**Background**

Chip makers test every chip while it is still on the wafer. A prober raises the wafer against a probe card, then steps to the next position. We need the card's replaceable probe head, the unit that joins the pads of four chips to the card. Cleaning wears its tips away, and heads are now scrapped early. We build 300 a year, nearly all with different pad layouts.

**Goals**

- Contact 352 pads, each 0.15 mm square: 22 per chip side at 0.25 mm pitch, opposite rows 6 mm apart, chip centres 6.6 mm apart in a square.
- Press each pad with 3 to 12 cN at working travel, new or worn.
- Accept 0.12 mm of travel past first touch and return fully, for a million touchdowns.
- Carry 0.4 A per contact.
- Allow 0.5 mm of tip wear in all. At least 0.15 mm of lost length must be recoverable on the test floor with the contacts left in place.
- Let a technician replace a single contact.

**Constraints**

- Within a 45 mm circle, and 13.5 mm from card seat to tips.
- -40 to 150 °C in clean-room air; no shed particles.
- Only the contacts may stand above the wafer-side face.
- Card seat: four M1.6 cap screws on a 34.8 mm circle, at 30° and every 90°; four studs, 2.5 mm across and 0.5 mm high, on the axes at 16.2 mm radius; one key pin, 1.5 mm across and 1 mm high, at (-12.5, 12.5). The card's pedestal needs a 16 mm square opening with corner radii of 2 mm. Its pads lie 0.57 mm above the seat, and their pattern may be moved as a block by up to 0.2 mm in x and y.
- The handling fork holds the rim with M2 screws and a peg that fits a 2 mm hole.
- Works cost: about €4,000 a head.
- The maker is a precision ceramics and fine-metal shop. It cannot apply polymer coatings, and contacts are loaded by hand under a microscope.

---

**352 contacts in a 12.6 mm block**

The pads form four square borders. The facing rows of neighbouring chips are only 0.6 mm apart, in the middle of the block. Cantilever needles would have to reach those rows from the rim, over the outer ones, in several tiers. They are also normally bonded in place, which rules out changing one. Spring pins stand upright, but each is an assembly of several pieces that must fit a 0.25 mm pitch. At €4,000 a head, the whole product may cost about €11 per contact.

I choose one upright wire per pad, which buckles sideways under load. Once it has buckled, its force hardly rises with travel, so high and low pads are pressed almost alike. The wire is conductor, spring and tip in one. Wires bent to shape beforehand would buckle predictably too, but they need a forming step and don't drop through fine holes. I keep the wire straight and let the guides bend it.

**The wire**

Tungsten is stiff and keeps its spring when hot. For a wire of 0.053 mm, I = πd⁴/64 = 3.87 × 10⁻⁷ mm⁴. The free span is 7.8 mm. The ends are held better than pinned but not rigidly, so I take P = 3π²EI/L² = 29.6 × 400,000 × 3.87 × 10⁻⁷ / 7.8² = 0.075 N. Allowing for play in the holes, I use 0.072 N at 0.15 mm of travel. Force goes with d⁴: a 0.040 wire gives about 2.4 cN and a 0.065 wire about 17 cN, both outside the band. Beryllium copper would need a wire of about 0.070 for the same force, and it relaxes when hot.

Span is settled by strain. With rigidly held ends, the bow at 0.15 mm of travel is (2/π)√(7.8 × 0.15) = 0.69 mm, and the strain is 0.0265 × (0.69/2) × (2π/7.8)² = 0.59%. Play lowers this to an estimated 0.47%. I take yield as about 0.65%. A 6 mm span would reach 0.88% on the rigid basis. A 10 mm span would make the head 14.1 mm high, over the limit.

**Making every wire bow the same way**

Four ceramic guides hold each wire: head guide and offset guide near the card, backing and tip guide near the wafer. All have 0.08 mm holes in webs 0.25 mm thick. The head guide sits 0.13 mm out of line in both -x and -y, so each wire leans 6.6° between the first two guides and takes a small bow along the diagonal. This also makes the wires grip their holes, which keeps them from sliding back toward the card. A 0.13 mm head stops them from falling out toward the wafer. The card's pad pattern moves by the same 0.13 mm.

The diagonal matters. Neighbours in a row then bow in planes 0.25 × sin 45° = 0.177 mm apart, which leaves about 0.1 mm between wires, play in the holes included, even if one bows further. At some border corners, two wires lie 0.53 mm apart along the diagonal itself, and a loaded one could reach an idle one. So the free span is insulated, with a hard carbon film because the shop has no polymer coat.

**Keeping the tip on its pad**

With one guide at the wafer, the wire could tilt by its 0.027 mm of play over 0.18 mm of straight hole. A tip standing 0.7 mm out would wander over 0.1 mm, and the pad reaches only 0.075 mm from its centre. Backing and tip guide together hold the wire over 0.88 mm, and the new tip wanders 0.035 mm. At its blunt worst, the edge of the tip stays within about 0.055 mm, leaving 0.02 mm for drilling and prober errors.

Polymer guides would spend that margin on heat alone: at 45 ppm/K, the outermost hole, 8.6 mm from the centre, moves 50 µm over 130 K. Silicon nitride grows almost like the silicon wafer, insulates, and is strong when thin. Guide friction puts about 8 N on the wafer-side plates. A plain square plate 0.25 mm thick sees roughly 0.29 × 8/0.25² = 37 MPa; the holes raise that several times, still well under the ceramic's strength of some 600 MPa.

The ceramic plates are diamond-ground from fired blanks, lapped and drilled. A new pad layout changes only the drilling, so no tooling is tied to one order. All threads go into the metal spacer.

**Winning back worn length**

Packing under the card seat would lower the whole head, and the tips would stand no further out of their guide. The distance between the two guide groups has to shrink. I could regrind the spacer, but that means stripping the head. Instead, two C-shaped foils of 0.2 mm lie between offset guide and spacer. Their slots open inward, so they slide out past screws, dowels and wires. The technician takes the head off the card, slackens the four clamp screws by a quarter turn (0.1 mm), hooks the foils out and tightens again. The tips then stand 0.2 mm further out.

**The frame**

The spacer is Invar, 7.6 mm high, with a 22 mm square cavity for the bows. Stainless steel would outgrow the ceramic by about 28 µm at the screws over 130 K and scrub under them. The spacer is milled, stress-relieved, reamed for the dowels, ground parallel and polished so that it sheds little.

Four bought 2.5 mm dowels are pressed into it. They run in radial slots in the plates, so the plates stay centred while they grow. Bought M2 titanium screws, with heads 0.35 mm high, clamp from both sides; titanium grows about half as much as stainless steel and holds its preload better on ceramic.

The 2.2 mm base plate is ceramic too. Its nest locates the head guide within 0.02 mm, and a loose Invar frame, the thin spacer, fills the depth above the guide. The thin spacer ends 0.02 mm below the rim, because a proud one would bend the offset guide.

**Order of assembly**

1. Press the dowels into the spacer; add backing and tip guide, line them up with gauge wires, and fit the plate screws.
2. Turn the head tips down on a ring. Lay on the foils, offset guide, thin spacer and head guide, with the two guides lined up by four 1 mm pins.
3. Drop in the straight wires, point first. Lead-ins 0.22 mm wide catch points that arrive 0.1 mm off.
4. Draw the pins and fit the base plate. Its nest takes the head guide, and the dowels' tapered ends then draw both 0.13 mm aside in x and in y.
5. Tighten the clamp screws and touch the tips level on lapping film.

To change one wire, the technician takes the base plate off. The head guide springs back into line, is pinned, and the wire lifts out by its head.

**Check against the brief**

- Pads: all 352 are covered. The tip stays on its pad with 0.02 mm to spare; hole positions are to be measured.
- Force: the lower limit is met by calculation, the upper isn't shown. It is 7.2 cN nominal. Friction of 30% gives about 5 cN on the way back, and with the foils out up to 0.079 × 1.3 = 10.3 cN going in. Rigidly held ends would make that about 14 cN, so it must be measured before release, and the wire thinned if it passes 12 cN.
- Travel: met by calculation. At 0.12 mm with the foils out, strain is about 0.55% even with rigidly held ends. A million touchdowns are to be tested; the wire's fatigue life is unproved, and must first be worked out at that strain.
- Current: to be tested. The wire has 5.6 × 10⁻⁵ × 11.3/0.0022 = 0.29 Ω at 20 °C and about 0.45 Ω at 150 °C, where 0.4 A makes 0.07 W.
- Wear: 0.45 mm with the foils in and 0.65 mm in all, with the wafer still 0.10 mm off the tip guide at 0.15 mm of travel. Recovery is 0.2 mm. Both are met for length. The taper ends after 0.4 mm, however, and a tip 0.053 mm across presses with only 33 MPa, so contact resistance late in life is to be tested.
- Single contact replaceable: met. In a worn head, the new wire must first be shortened to match its neighbours.
- Size: met, 40 mm across and 11.9 mm high.
- Wafer-side face: met. Screw heads lie 0.05 mm below it and dowels 0.15 mm.
- Card and fork interfaces: met. Screw holes lie at 30° on the 34.8 mm circle, 2.53 mm slots take the studs, a 1.8 mm hole the key pin, and the opening is 16 mm square with 2 mm corners. The wire heads reach the pads at 0.57 mm. The rim has M2 threads and a 2 mm peg hole.
- Temperature: the materials bear it. I estimate that the clamp screws keep little more than half their preload at 150 °C; to be tested.
- Particles: to be tested.
- Cost: not costed. The head must be priced against the €4,000 before release. Straight wire, flat plates, laser-cut foils and bought screws and dowels serve it.

One more weakness stays open: the head has no hard stop. The prober must keep travel under 0.2 mm, where rigidly held ends would take the wire past yield, to 0.71% with the foils out. The buyer has still to be asked whether the prober can keep it under 0.16 mm, where even such a wire stays just below yield.

design.py (build123d, millimetres) builds the pieces and their assembly, and ends with product, the parts list, where each made piece names the folder of its shop programs. Its other words: bodies: what moves as one, the first standing still; joins: how the copies of a body hold; joints: a tree, each at 0 in the pose drawn; after: joints that move first; holds_by: the pair that keeps a setting, or hand, or load; loose: taken away before the rest moves; lifted: off the floor for this move; flexible: thin and springy; stops: copies that meet at the end of a range; springs: their two ends; order: each copy with the way it comes from, and how far; show: about six seconds of the product at work; comes_out: pulls right out; part_of: the larger machine; in_place: wound, tied or threaded where it sits; yearly: how many are made in a year; spec: the ratings, loads, sizes and flows of such a product.

FILE: design.py
import math

from build123d import *


# Outline: a disc with four recesses. Corners are (x, y, radius), anticlockwise.
RIM_R, FLAT, FAR_FLAT, CLEAR = 20, 15.7, 19.5, 21
SCALLOP = [(-CLEAR, -FLAT, 0), (-7.4, -FLAT, 1), (-5.6, -14.4, 2)]
NEAR_LOBE = [(-2.7, -17.3, 1.6), (-2.7, -CLEAR, 0), (FLAT, -CLEAR, 0)]
RIGHT_LOBE = [(FLAT, -4, 1.6), (17.6, -3.2, 2), (CLEAR, 0.2, 0)]
FAR_LOBE = [(CLEAR, FLAT, 0), (4.3, FLAT, 1.6), (0.5, FAR_FLAT, 2)]
LEFT_LOBE = [(-FLAT, FAR_FLAT, 0), *[(-x, -y, r) for x, y, r in RIGHT_LOBE]]
NEAR_LOBE_R, FLAT_BLEND_R = 1.5, 2
INDEX_R, INDEX_DEPTH, INDEX_ANGLE = 2.4, 0.5, 129.5  # groove that shows which way round the head goes
RELIEF = [(18.8, -3, 0), (CLEAR, -3, 0), (CLEAR, 4, 0), (18.8, 1.4, 1)]  # bares the shims' eyes
EDGE_CHAMFER, MOUTH_CHAMFER = 0.25, 0.1

# Layers, from the tester side up
BASE_T, SHIM_T, SPACER_T, TIP_GUIDE_T = 2.2, 0.2, 7.6, 0.7
OFFSET_T = BACKING_T = GUIDE_WEB = 0.25  # all four guides are so thick where the beams pass
SHIM_Z = BASE_T + OFFSET_T
SPACER_Z = SHIM_Z + SHIM_T
BACKING_Z = SPACER_Z + SPACER_T
TIP_GUIDE_Z = BACKING_Z + BACKING_T
FACE_Z = TIP_GUIDE_Z + TIP_GUIDE_T

# Screws, dowels and mounting holes, one of each on every lobe
SCREW_R, SCREW_ANGLE = 16.8, 14.5
SCREW_D, SCREW_PITCH, SCREW_CLEAR = 2, 0.4, 2.2
SCREW_HEAD_D, SCREW_HEAD_H, SCREW_SEAT_D = 3.8, 0.35, 4
SOCKET_D, SOCKET_LOBE_D, SOCKET_DEPTH = 1, 0.36, 0.7
PLATE_SCREW_L, PLATE_SEAT_DEPTH = 4, 0.4
CLAMP_SCREW_L, CLAMP_SEAT_DEPTH = 5, 0.8
DOWEL_R, DOWEL_D, DOWEL_L = 16.2, 2.5, 10
DOWEL_SUNK = 0.15  # pressed to a stop, and so high that the stock pin's full diameter, under its rounded end, fills half of the tip guide
DOWEL_LEAD, DOWEL_LEAD_ANGLE, DOWEL_END_R = 0.4, 15, 0.2
DOWEL_BORE = DOWEL_D - 0.02  # press fit
SLOT_W, SLOT_L = DOWEL_D + 0.03, 3.2  # radial slots: the plates grow with heat about the middle of the array
# Under the dowels, the base plate's slots take the card's four locating studs, 2.5 across and 0.5 high
MOUNT_R, MOUNT_ANGLE = 17.4, 30
MOUNT_D, MOUNT_SEAT_DEPTH = 1.8, 3  # for the card's four ISO 4762 M1.6 screws
MOUNT_SEAT_D, MOUNT_ACCESS_D, MOUNT_NOTCH_W = 3.2, 3.6, 4.2
KEY_AT, KEY_D, KEY_DEPTH = (-12.5, 12.5), 1.8, 1.2  # for the card's key pin, 1.5 across and 1 high: the head seats one way only

# Beams: straight wires, a row along each side of each chip
CHIP, CHIP_PITCH = 6, 6.6
ROW_COUNT, BEAM_PITCH = 22, 0.25
BEAM_D = 0.053  # 2.1 mil, insulated between the guides
BEAM_HEAD_D, BEAM_HEAD_H, POINT_D, POINT_L = 0.13, 0.035, 0.015, 0.4
TIP_PROUD, OVERDRIVE, OVERDRIVE_MAX = 0.7, 0.15, 0.2  # the tips may wear 0.45 with the shims in, and SHIM_T more without, and still keep the wafer off the tip guide
BEAM_FORCE = 0.072  # N at the working overdrive (0.061 at 0.05, 0.074 at 0.2), where the wire bears 0.47% of strain and the tip wipes 0.017
GUIDE_FRICTION = 0.3  # the share of that force which backing and tip guide take by friction; a tip would stick only at a friction of 0.9
GUIDE_HOLE_D, LEAD_IN_D = 0.08, 0.22
LINE_UP_AT, LINE_UP_D = 7, 1  # for the fitter's four pins, which line up head guide, thin spacer and offset guide for threading
SHIFT = 0.13  # the nest holds the head guide so far out of line in -x and -y: the beams grip their holes and all buckle one way
BOW_WAY = 45  # along the diagonal, past their neighbours

# Inside
CAVITY, CAVITY_R = 22, 5.5  # room for the beams to bow
WINDOW, WINDOW_R = 16, 2  # takes the pedestal of the card's space transformer
NEST, NEST_R, NEST_PLAY, NEST_LEAD, LEDGE_T = 21, 2.5, 0.02, 0.3, 0.6  # locates the head guide in the base plate
THIN_SPACER_PLAY = 0.4
THIN_SPACER_T = BASE_T - LEDGE_T - GUIDE_WEB - NEST_PLAY  # never proud of the nest, where it would crack the offset guide

# Marks and side holes
CROSS_AT, CROSS_L, CROSS_W, CROSS_DEPTH = 12.9, 1.2, 0.2, 0.1  # targets for the prober's camera
SIDE_Z, SIDE_ANGLE = 3, 51.7
SIDE_CORE_D, SIDE_DEPTH, SIDE_THREAD_L = 1.6, 4.5, 3  # blind, M2 for a handling fork
PEG_HOLE_D, PEG_HOLE_MOUTH, PEG_HOLE_ANGLE = 2, 2.4, 277
PEG_HOLE_DEPTH = 1.8  # blind, for the peg that keys the fork

# Shim, as it lies in the head on the -x side
SHIM_DRAWN, SHIM_FREE = 10, 10
SHIM_WINDOW, SHIM_CORNER_AT, SHIM_CORNER_D = 25.8, 12, 2.4
SHIM_ENDS = [(-0.5, -19.4, 0), (-0.5, -17.8, 0), (-1.5, -16.8, 0), (-1.5, 0, 0), (-2, 0, 0), (-2, FAR_FLAT, 0)]
SHIM_TEETH_X, SHIM_DOWEL_SLOT, SHIM_SCREW_SLOT, SHIM_KEYHOLE_D, SHIM_MOUNT_SLOT = -14.6, 2.7, 2.4, 3, 4
SHIM_HOLE_D, SHIM_HOLES = 1.5, [(-14.3, 10.5), (-14.3, 8.4), (-14, 5.7), (-14.3, 3), (-8.1, -14.2)]
SHIM_EYE_D, SHIM_EYES = 0.5, [(-19.2, 0.7), (-19.2, -0.2)]  # for the hook that draws it out
SLACK_TURN = 90  # the clamp screws are undone so far to free the shims; tightened without them, the tips stand SHIM_T further out

UP = (Align.CENTER, Align.CENTER, Align.MIN)
DOWN = (Align.CENTER, Align.CENTER, Align.MAX)


def polar(r, angle):
    return r * math.cos(math.radians(angle)), r * math.sin(math.radians(angle))


def four(r, angle):
    return [polar(r, angle + 90 * k) for k in range(4)]


SCREWS, DOWELS, MOUNTS = four(SCREW_R, SCREW_ANGLE), four(DOWEL_R, 0), four(MOUNT_R, MOUNT_ANGLE)
ROW = [(k - (ROW_COUNT - 1) / 2) * BEAM_PITCH for k in range(ROW_COUNT)]
BORDER = [p for s in ROW for edge in (-CHIP / 2, CHIP / 2) for p in ((s, edge), (edge, s))]
BEAMS = [(x + i * CHIP_PITCH / 2, y + j * CHIP_PITCH / 2) for i in (-1, 1) for j in (-1, 1) for x, y in BORDER]
LINE_UPS = [(i * LINE_UP_AT, j * LINE_UP_AT) for i in (-1, 1) for j in (-1, 1)]
# A beam at rest: it leans from head guide to offset guide, swings back in an elastic bow, and stands upright in backing and tip guide.
BOW_Z = SHIM_Z - GUIDE_WEB / 2
LEAN = math.degrees(math.atan2(math.hypot(SHIFT, SHIFT), BASE_T - LEDGE_T))
LEAN_COS, LEAN_SIN = polar(1, LEAN)
BOW_BACK = math.degrees(math.acos((1 + LEAN_COS) / 2))
BOW_R = (BACKING_Z - BOW_Z) / (LEAN_SIN + 2 * math.sin(math.radians(BOW_BACK)))
TAIL_L, TIP_L = (BOW_Z - LEDGE_T) / LEAN_COS + BEAM_HEAD_H, FACE_Z + TIP_PROUD - BACKING_Z


def rounded(corners):
    with BuildSketch() as shape:
        Polygon(*[(x, y) for x, y, _ in corners], align=None)
        for x, y, r in corners:
            if r:
                fillet(shape.vertices().sort_by_distance((x, y, 0))[0], r)
    return shape.sketch


def disc_within(corners):
    with BuildSketch() as shape:
        Circle(RIM_R)
        add(rounded(corners), mode=Mode.INTERSECT)
        flat_ends = [v for v in shape.vertices() if math.isclose(max(abs(v.X), abs(v.Y)), FLAT) and math.isclose(math.hypot(v.X, v.Y), RIM_R)]
        fillet(flat_ends, FLAT_BLEND_R)
        with Locations(polar(RIM_R + INDEX_R - INDEX_DEPTH, INDEX_ANGLE)):
            Circle(INDEX_R, mode=Mode.SUBTRACT)
    return shape.sketch


def outline():
    with BuildSketch() as shape:
        add(disc_within(SCALLOP + NEAR_LOBE + RIGHT_LOBE + FAR_LOBE + LEFT_LOBE))
        fillet(shape.vertices().sort_by_distance((NEAR_LOBE[0][0], -RIM_R, 0))[0], NEAR_LOBE_R)
    return shape.sketch


def relieved_outline():
    with BuildSketch() as shape:
        add(outline())
        with PolarLocations(0, 2):
            add(rounded(RELIEF), mode=Mode.SUBTRACT)
    return shape.sketch


def fixing_holes(mount_d):
    """What every ceramic plate but the head guide has for the dowels and screws."""
    with BuildSketch() as holes:
        with PolarLocations(DOWEL_R, 4):
            SlotOverall(SLOT_L, SLOT_W)
        with Locations(*SCREWS):
            Circle(SCREW_CLEAR / 2)
        with Locations(*MOUNTS):
            Circle(mount_d / 2)
    return holes.sketch


def beam_holes(z):
    """What is drilled out of a web whose tester side lies at z: each hole has a lead-in for the point."""
    with BuildPart() as hole:
        Cylinder(GUIDE_HOLE_D / 2, GUIDE_WEB, align=UP)
        Cone(LEAD_IN_D / 2, 0, LEAD_IN_D / 2, align=UP)
    return [Location((x, y, z)) * hole.part for x, y in BEAMS]


def make_tip_guide(drilled=True):
    with BuildPart() as plate:
        with BuildSketch():
            add(relieved_outline())
            add(fixing_holes(MOUNT_ACCESS_D), mode=Mode.SUBTRACT)
            with PolarLocations(RIM_R, 2, MOUNT_ANGLE):
                SlotCenterToCenter(2 * (RIM_R - MOUNT_R), MOUNT_NOTCH_W, mode=Mode.SUBTRACT)
        extrude(amount=TIP_GUIDE_T)
        chamfer(plate.faces().sort_by(Axis.Z)[-1].outer_wire().edges(), EDGE_CHAMFER)
        chamfer(plate.faces().sort_by(Axis.Z)[-1].inner_wires().edges(), MOUTH_CHAMFER)
        with BuildSketch(Plane.XY.offset(TIP_GUIDE_T)):
            with Locations(*SCREWS):
                Circle(SCREW_SEAT_D / 2)
        extrude(amount=-PLATE_SEAT_DEPTH, mode=Mode.SUBTRACT)
        with BuildSketch(Plane.XY.offset(TIP_GUIDE_T)):
            with GridLocations(2 * CROSS_AT, 2 * CROSS_AT, 2, 2):
                SlotOverall(CROSS_L, CROSS_W)
                SlotOverall(CROSS_L, CROSS_W, rotation=90)
        extrude(amount=-CROSS_DEPTH, mode=Mode.SUBTRACT)
        with BuildSketch():  # thinned from behind where the tips slide
            RectangleRounded(WINDOW, WINDOW, WINDOW_R)
        extrude(amount=TIP_GUIDE_T - GUIDE_WEB, mode=Mode.SUBTRACT)
        if drilled:
            add(beam_holes(TIP_GUIDE_T - GUIDE_WEB), mode=Mode.SUBTRACT)
    return plate.part


def make_backing(drilled=True):
    """The second guide of the tips: held upright over two plates, they slide without cocking."""
    with BuildPart() as plate:
        with BuildSketch():
            add(outline())
            add(fixing_holes(MOUNT_SEAT_D), mode=Mode.SUBTRACT)
        extrude(amount=BACKING_T)
        if drilled:
            add(beam_holes(0), mode=Mode.SUBTRACT)
    return plate.part


def on_rim(angle):
    """A place on the spacer's rim, z pointing outward."""
    return Plane((*polar(RIM_R, angle), SIDE_Z), z_dir=(*polar(1, angle), 0)).location


def make_spacer():
    with BuildPart() as spacer:
        with BuildSketch():
            add(outline())
            RectangleRounded(CAVITY, CAVITY, CAVITY_R, mode=Mode.SUBTRACT)
            with Locations(*DOWELS):
                Circle(DOWEL_BORE / 2, mode=Mode.SUBTRACT)
            with Locations(*SCREWS):  # M2 through: a plate screw from above, a clamp screw from below
                Circle(SCREW_D / 2, mode=Mode.SUBTRACT)
        extrude(amount=SPACER_T)
        with Locations(*[(x, y, SPACER_T) for x, y in MOUNTS]):
            CounterBoreHole(MOUNT_D / 2, MOUNT_SEAT_D / 2, MOUNT_SEAT_DEPTH)
        with Locations(*[on_rim(SIDE_ANGLE + 90 * k) for k in range(4)]):
            CounterBoreHole(SIDE_CORE_D / 2, SCREW_D / 2, SIDE_THREAD_L, SIDE_DEPTH)
        with Locations(on_rim(PEG_HOLE_ANGLE)):
            CounterSinkHole(PEG_HOLE_D / 2, PEG_HOLE_MOUTH / 2, PEG_HOLE_DEPTH, 90)
    return spacer.part


def shim_outline():
    mount_y, inside = MOUNTS[2][1], -SHIM_WINDOW / 2
    with BuildSketch() as shape:
        add(disc_within(SCALLOP + SHIM_ENDS + LEFT_LOBE))
        Rectangle(SHIM_WINDOW, SHIM_WINDOW, mode=Mode.SUBTRACT)
        with Locations((-SHIM_CORNER_AT, SHIM_CORNER_AT), (-SHIM_CORNER_AT, -SHIM_CORNER_AT)):
            Circle(SHIM_CORNER_D / 2, mode=Mode.SUBTRACT)
        with Locations((SHIM_TEETH_X, mount_y)):
            Rectangle(inside - SHIM_TEETH_X, -mount_y, align=Align.MIN, mode=Mode.SUBTRACT)
        # The slots all open toward +x. The end of the first stops the shim on its dowel.
        SlotOverall(2 * DOWEL_R + DOWEL_D, SHIM_DOWEL_SLOT, mode=Mode.SUBTRACT)
        for (x, y), width in ((SCREWS[1], SHIM_SCREW_SLOT), (SCREWS[2], SHIM_SCREW_SLOT), (MOUNTS[2], SHIM_MOUNT_SLOT)):
            SlotCenterPoint((x / 2, y), (x, y), width, mode=Mode.SUBTRACT)
        for d, places in ((SHIM_KEYHOLE_D, [SCREWS[2]]), (MOUNT_ACCESS_D, [MOUNTS[1]]), (SHIM_HOLE_D, SHIM_HOLES), (SHIM_EYE_D, SHIM_EYES)):
            with Locations(*places):
                Circle(d / 2, mode=Mode.SUBTRACT)
    return shape.sketch


def make_shim():
    with BuildPart() as shim:
        extrude(shim_outline(), SHIM_T)
    return shim.part


def make_offset_guide(drilled=True):
    """In line with the tip guide; the head guide leans the beams over its holes' edges."""
    with BuildPart() as plate:
        with BuildSketch():
            add(relieved_outline())
            add(fixing_holes(MOUNT_D), mode=Mode.SUBTRACT)
        extrude(amount=OFFSET_T)
        if drilled:
            add(beam_holes(0), mode=Mode.SUBTRACT)
            with Locations(*LINE_UPS):
                Hole(LINE_UP_D / 2)
    return plate.part


def make_thin_spacer():
    with BuildPart() as frame:
        with BuildSketch():
            RectangleRounded(NEST - THIN_SPACER_PLAY, NEST - THIN_SPACER_PLAY, NEST_R)
            RectangleRounded(WINDOW, WINDOW, WINDOW_R, mode=Mode.SUBTRACT)
        extrude(amount=THIN_SPACER_T)
    return frame.part


def make_head_guide(drilled=True):  # its holes are centred on it, so that it is right whichever way it lies
    with BuildPart() as plate:
        with BuildSketch():
            RectangleRounded(NEST - NEST_PLAY, NEST - NEST_PLAY, NEST_R)
        extrude(amount=GUIDE_WEB)
        if drilled:
            with Locations(*BEAMS):
                Hole(GUIDE_HOLE_D / 2)
            with Locations(*LINE_UPS):
                Hole(LINE_UP_D / 2)
    return plate.part


def make_base_plate():
    with BuildPart() as plate:
        extrude(relieved_outline(), BASE_T)
        chamfer(plate.edges().group_by(Axis.Z)[-1], EDGE_CHAMFER)
        with BuildSketch():
            add(fixing_holes(MOUNT_D))
            RectangleRounded(WINDOW, WINDOW, WINDOW_R)
        extrude(amount=BASE_T, mode=Mode.SUBTRACT)
        with BuildSketch(Plane.XY.offset(LEDGE_T)):
            with Locations((-SHIFT, -SHIFT)):
                RectangleRounded(NEST, NEST, NEST_R)
        extrude(amount=BASE_T - LEDGE_T, mode=Mode.SUBTRACT)
        *mouths, nest = plate.faces().sort_by(Axis.Z)[-1].inner_wires().sort_by(SortBy.LENGTH)
        chamfer(nest.edges(), NEST_LEAD)
        chamfer(ShapeList(mouths).edges(), MOUTH_CHAMFER)
        with Locations(KEY_AT):
            Cylinder(KEY_D / 2, KEY_DEPTH, align=UP, mode=Mode.SUBTRACT)
        with Locations(*SCREWS):
            Cylinder(SCREW_SEAT_D / 2, CLAMP_SEAT_DEPTH, align=UP, mode=Mode.SUBTRACT)
    return plate.part


def make_beam():
    """Straight wire, drawn as the guides bend it, about the middle of its offset guide hole. The wafer buckles it, and it springs back."""
    with BuildPart() as beam:
        tail = Plane((-TAIL_L * LEAN_SIN, 0, -TAIL_L * LEAN_COS), z_dir=(LEAN_SIN, 0, LEAN_COS))
        with BuildLine(Plane.XZ):
            run = Line((tail.origin.X, tail.origin.Z), (0, 0))
            for turn in (LEAN + BOW_BACK, -BOW_BACK):
                run = JernArc(run @ 1, run % 1, BOW_R, turn)
            run = Line(run @ 1, run @ 1 + (run % 1) * (TIP_L - POINT_L))
        with BuildSketch(tail):
            Circle(BEAM_D / 2)
        sweep()
        with Locations((0, 0, FACE_Z + TIP_PROUD - POINT_L - BOW_Z)):
            Cone(BEAM_D / 2, POINT_D / 2, POINT_L, align=UP)
        with Locations(tail):
            Cylinder(BEAM_HEAD_D / 2, BEAM_HEAD_H, align=UP)
    return beam.part


def make_screw(length):
    """M2 with a very low flat head and a six-lobe socket."""
    with BuildPart() as screw:
        Cylinder(SCREW_HEAD_D / 2, SCREW_HEAD_H, align=UP)
        Cylinder(SCREW_D / 2, length, align=DOWN)
        with BuildSketch(Plane.XY.offset(SCREW_HEAD_H)):
            Circle(SOCKET_D / 2)
            with PolarLocations(SOCKET_D / 2, 6):
                Circle(SOCKET_LOBE_D / 2)
        extrude(amount=-SOCKET_DEPTH, mode=Mode.SUBTRACT)
    return screw.part


def make_dowel():
    with BuildPart() as pin:
        with Locations((0, 0, DOWEL_LEAD)):
            Cylinder(DOWEL_D / 2, DOWEL_L - DOWEL_LEAD, align=UP)
        fillet(pin.edges().sort_by(Axis.Z)[-1], DOWEL_END_R)
        Cone(DOWEL_D / 2 - DOWEL_LEAD * math.tan(math.radians(DOWEL_LEAD_ANGLE)), DOWEL_D / 2, DOWEL_LEAD, align=UP)
    return pin.part


if __name__ == "__main__":
    shim, beam, dowel = make_shim(), make_beam(), make_dowel()
    plate_screw, clamp_screw = make_screw(PLATE_SCREW_L), make_screw(CLAMP_SCREW_L)
    assembly = Compound(children=[
        Location((0, 0, 0)) * make_base_plate(),  # Base plate-1
        Location((-SHIFT, -SHIFT, LEDGE_T)) * make_head_guide(),  # Head guide-1
        Location((-SHIFT, -SHIFT, LEDGE_T + GUIDE_WEB)) * make_thin_spacer(),  # Thin spacer-1
        Location((0, 0, BASE_T)) * make_offset_guide(),  # Offset guide-1
        Location((-SHIM_DRAWN, 0, SHIM_Z)) * shim,  # Shim-1
        Location((SHIM_DRAWN, 0, SHIM_Z), (0, 0, 180)) * shim,  # Shim-2
        Location((0, 0, SPACER_Z)) * make_spacer(),  # Spacer-1
        Location((0, 0, BACKING_Z)) * make_backing(),  # Backing-1
        Location((0, 0, TIP_GUIDE_Z)) * make_tip_guide(),  # Tip guide-1
        *[Location((x, y, FACE_Z - DOWEL_SUNK - DOWEL_L)) * dowel for x, y in DOWELS],  # Dowel
        *[Location((x, y, FACE_Z - PLATE_SEAT_DEPTH)) * plate_screw for x, y in SCREWS],  # Plate screw
        *[Location((x, y, CLAMP_SEAT_DEPTH), (180, 0, 0)) * clamp_screw for x, y in SCREWS],  # Clamp screw
        *[Location((x, y, BOW_Z), (0, 0, BOW_WAY)) * beam for x, y in BEAMS],  # Beam
    ])


def copies(name, count=4):
    return [f"{name}-{k + 1}" for k in range(count)]


def bought_screw(length):
    """Titanium grows half as much as stainless steel and stretches further: at 180 C the ceramic keeps half of its clamp."""
    return {"bought": f"ultra-low-head six-lobe screw M2x{length}, head {SCREW_HEAD_D} x {SCREW_HEAD_H}, titanium grade 5", "material": "titanium grade 5", "finish": "#dcdcde polished metal", "grams": 0.08,
            "threads": [{"male": True, "d": SCREW_D, "pitch": SCREW_PITCH, "from": [0, 0, 0], "to": [0, 0, -length]}]}


CERAMIC = {"material": "ceramic Si3N4", "finish": "#38383a ceramic"}
CLAMPS, ALL_BEAMS = [f"clamp {k + 1}" for k in range(4)], copies("Beam", len(BEAMS))
TAKE_UP_TURN = 360 * SHIM_T / SCREW_PITCH
OFF_TURN = 360 * math.ceil((CLAMP_SEAT_DEPTH + CLAMP_SCREW_L - SPACER_Z) / SCREW_PITCH)
SLACK = dict.fromkeys(CLAMPS, -SLACK_TURN)
SHIMS_IN, SHIMS_OUT = ({"left shim": s, "right shim": s} for s in (-SHIM_DRAWN, SHIM_FREE))
ABOVE, BELOW = [0, 0, 1], [0, 0, -1]

product = {
    "name": "Vertical buckling-beam probe head",
    "yearly": 300,
    "part_of": "wafer probe card",
    "pieces": {
        "Base plate": {"folder": "base_plate", **CERAMIC},
        "Head guide": {"folder": "head_guide", **CERAMIC},
        "Thin spacer": {"folder": "thin_spacer", "material": "nickel alloy Invar", "finish": "steel"},
        "Offset guide": {"folder": "offset_guide", **CERAMIC},
        "Shim": {"folder": "shim", "material": "stainless spring steel 301", "finish": "stainless steel"},
        "Spacer": {"folder": "spacer", "material": "nickel alloy Invar", "finish": "polished steel"},
        "Backing": {"folder": "backing", **CERAMIC},
        "Tip guide": {"folder": "tip_guide", **CERAMIC},
        "Beam": {"folder": "beam", "material": "tungsten", "finish": "#b89a3e pvd", "flexible": True},
        "Dowel": {"bought": "hardened dowel pin 2.5 m6 x 10, steel, ISO 8734", "material": "hardened steel, 60 HRC", "finish": "ground steel", "grams": 0.39},
        "Plate screw": bought_screw(PLATE_SCREW_L),
        "Clamp screw": bought_screw(CLAMP_SCREW_L),
    },
    "bodies": {
        "base": ["Base plate-1", "Head guide-1", "Thin spacer-1", "Offset guide-1"],
        "head": ["Spacer-1", "Backing-1", "Tip guide-1", *copies("Dowel"), *copies("Plate screw")],
        "left shim": ["Shim-1"],
        "right shim": ["Shim-2"],
        "beams": ALL_BEAMS,
        **{name: [screw] for name, screw in zip(CLAMPS, copies("Clamp screw"))},
    },
    "joins": [[pin, "Spacer-1", "press"] for pin in copies("Dowel")],
    "joints": [
        # The wafer pushes the tips in, and the prober's set height ends the stroke.
        {"name": "overdrive", "type": "slide", "on": "base", "moves": "beams", "at": [0, 0, FACE_Z], "axis": BELOW, "range": [0, OVERDRIVE_MAX], "holds_by": "load"},
        {"name": "take-up", "type": "slide", "on": "base", "moves": "head", "at": [0, 0, SPACER_Z], "axis": BELOW, "range": [0, SHIM_T], "after": SHIMS_OUT},
        # A shim is loose only while the clamp screws are slack; tightened, they squeeze it between spacer and offset guide
        *[{"name": name, "type": "slide", "on": "base", "moves": name, "at": [way * RIM_R, 0, SHIM_Z], "axis": [way, 0, 0], "range": [-SHIM_DRAWN, SHIM_FREE],
           "loose": True, "after": SLACK, "holds_by": [shim_copy, "Spacer-1"]} for name, shim_copy, way in (("left shim", "Shim-1", -1), ("right shim", "Shim-2", 1))],
        # At 0 the heads just touch: the screws get their torque only with the shims right in or right out
        *[{"name": name, "type": "screw", "on": "head", "moves": name, "at": [x, y, SPACER_Z], "axis": ABOVE, "pitch": SCREW_PITCH, "range": [-OFF_TURN, TAKE_UP_TURN],
           "comes_out": True, "lifted": True, "after": {**SHIMS_OUT, "take-up": SHIM_T}} for name, (x, y) in zip(CLAMPS, SCREWS)],
    ],
    "springs": [{"copy": name, "from": ["base", [x - SHIFT, y - SHIFT, LEDGE_T]], "to": ["beams", [x, y, FACE_Z + TIP_PROUD]]} for name, (x, y) in zip(ALL_BEAMS, BEAMS)],
    "stops": [
        {"joint": "overdrive", "at": 0, "between": ["Beam-1", "Head guide-1"]},
        {"joint": "take-up", "at": 0, "between": ["Clamp screw-1", "Base plate-1"]},
        {"joint": "take-up", "at": SHIM_T, "between": ["Spacer-1", "Offset guide-1"]},
        {"joint": "left shim", "at": -SHIM_DRAWN, "between": ["Shim-1", "Dowel-3"]},
        {"joint": "right shim", "at": -SHIM_DRAWN, "between": ["Shim-2", "Dowel-1"]},
        *[{"joint": name, "at": TAKE_UP_TURN, "between": [screw, "Base plate-1"]} for name, screw in zip(CLAMPS, copies("Clamp screw"))],
    ],
    "order": [
        {"put": ["Spacer-1"]},
        {"put": copies("Dowel"), "from": ABOVE, "travel": 12},
        *[{"put": [name], "from": ABOVE, "travel": 5} for name in ("Backing-1", "Tip guide-1")],
        {"put": copies("Plate screw"), "from": ABOVE, "travel": 6},  # tightened with gauge wires through the corner holes of both plates
        {"put": ["Shim-1", "Shim-2"], "from": BELOW, "travel": 5},
        # From here the head lies tips down on a ring. The fitter's pins hold the head guide in line with the other three, and the straight beams drop through, point first.
        *[{"put": [name], "from": BELOW, "travel": 5} for name in ("Offset guide-1", "Thin spacer-1", "Head guide-1")],
        *[{"put": [name], "in_place": "threaded"} for name in ALL_BEAMS],
        # The pins come out. The nest takes the head guide first, and the dowels' leads then draw both aside by SHIFT.
        # To change one beam, the base plate comes off, the head guide springs back into line, and the pins go in again.
        {"put": ["Base plate-1"], "from": BELOW, "travel": 5},
        {"put": copies("Clamp screw"), "from": BELOW, "travel": 8},  # last, the tips are touched level on lapping film
    ],
    "show": [
        {"move": SLACK, "seconds": 0.3},
        {"move": SHIMS_IN, "seconds": 1.2},
        {"move": dict.fromkeys(CLAMPS, 0), "seconds": 0.3},
        {"move": {"overdrive": OVERDRIVE}, "seconds": 0.5},
        {"move": {"overdrive": 0}, "seconds": 0.5},
        {"move": SLACK, "seconds": 0.3},
        {"move": SHIMS_OUT, "seconds": 1.8},
        {"move": {"take-up": SHIM_T}, "seconds": 0.5},
        {"move": dict.fromkeys(CLAMPS, TAKE_UP_TURN), "seconds": 0.5},
    ],
    "spec": {
        "size": [2 * (RIM_R + SHIM_DRAWN), RIM_R + FAR_FLAT, FACE_Z + TIP_PROUD],
        "grams": 54, "wafer": 300, "range_c": [-55, 180],
        "mates": [["Base plate-1", f"PCD {2 * MOUNT_R}", [0, 0, 0], BELOW]],
        "loads": [{"on": "Tip guide-1", "newtons": round(len(BEAMS) * BEAM_FORCE * GUIDE_FRICTION), "way": BELOW, "at": [0, 0, FACE_Z]}],
        # The motor is that of the prober's chuck, and the force is the bows' own
        "work": [{"drive": "overdrive", "by": "motor", "out": "overdrive", "travel": OVERDRIVE, "newtons": round(len(BEAMS) * BEAM_FORCE)}],
    },
}
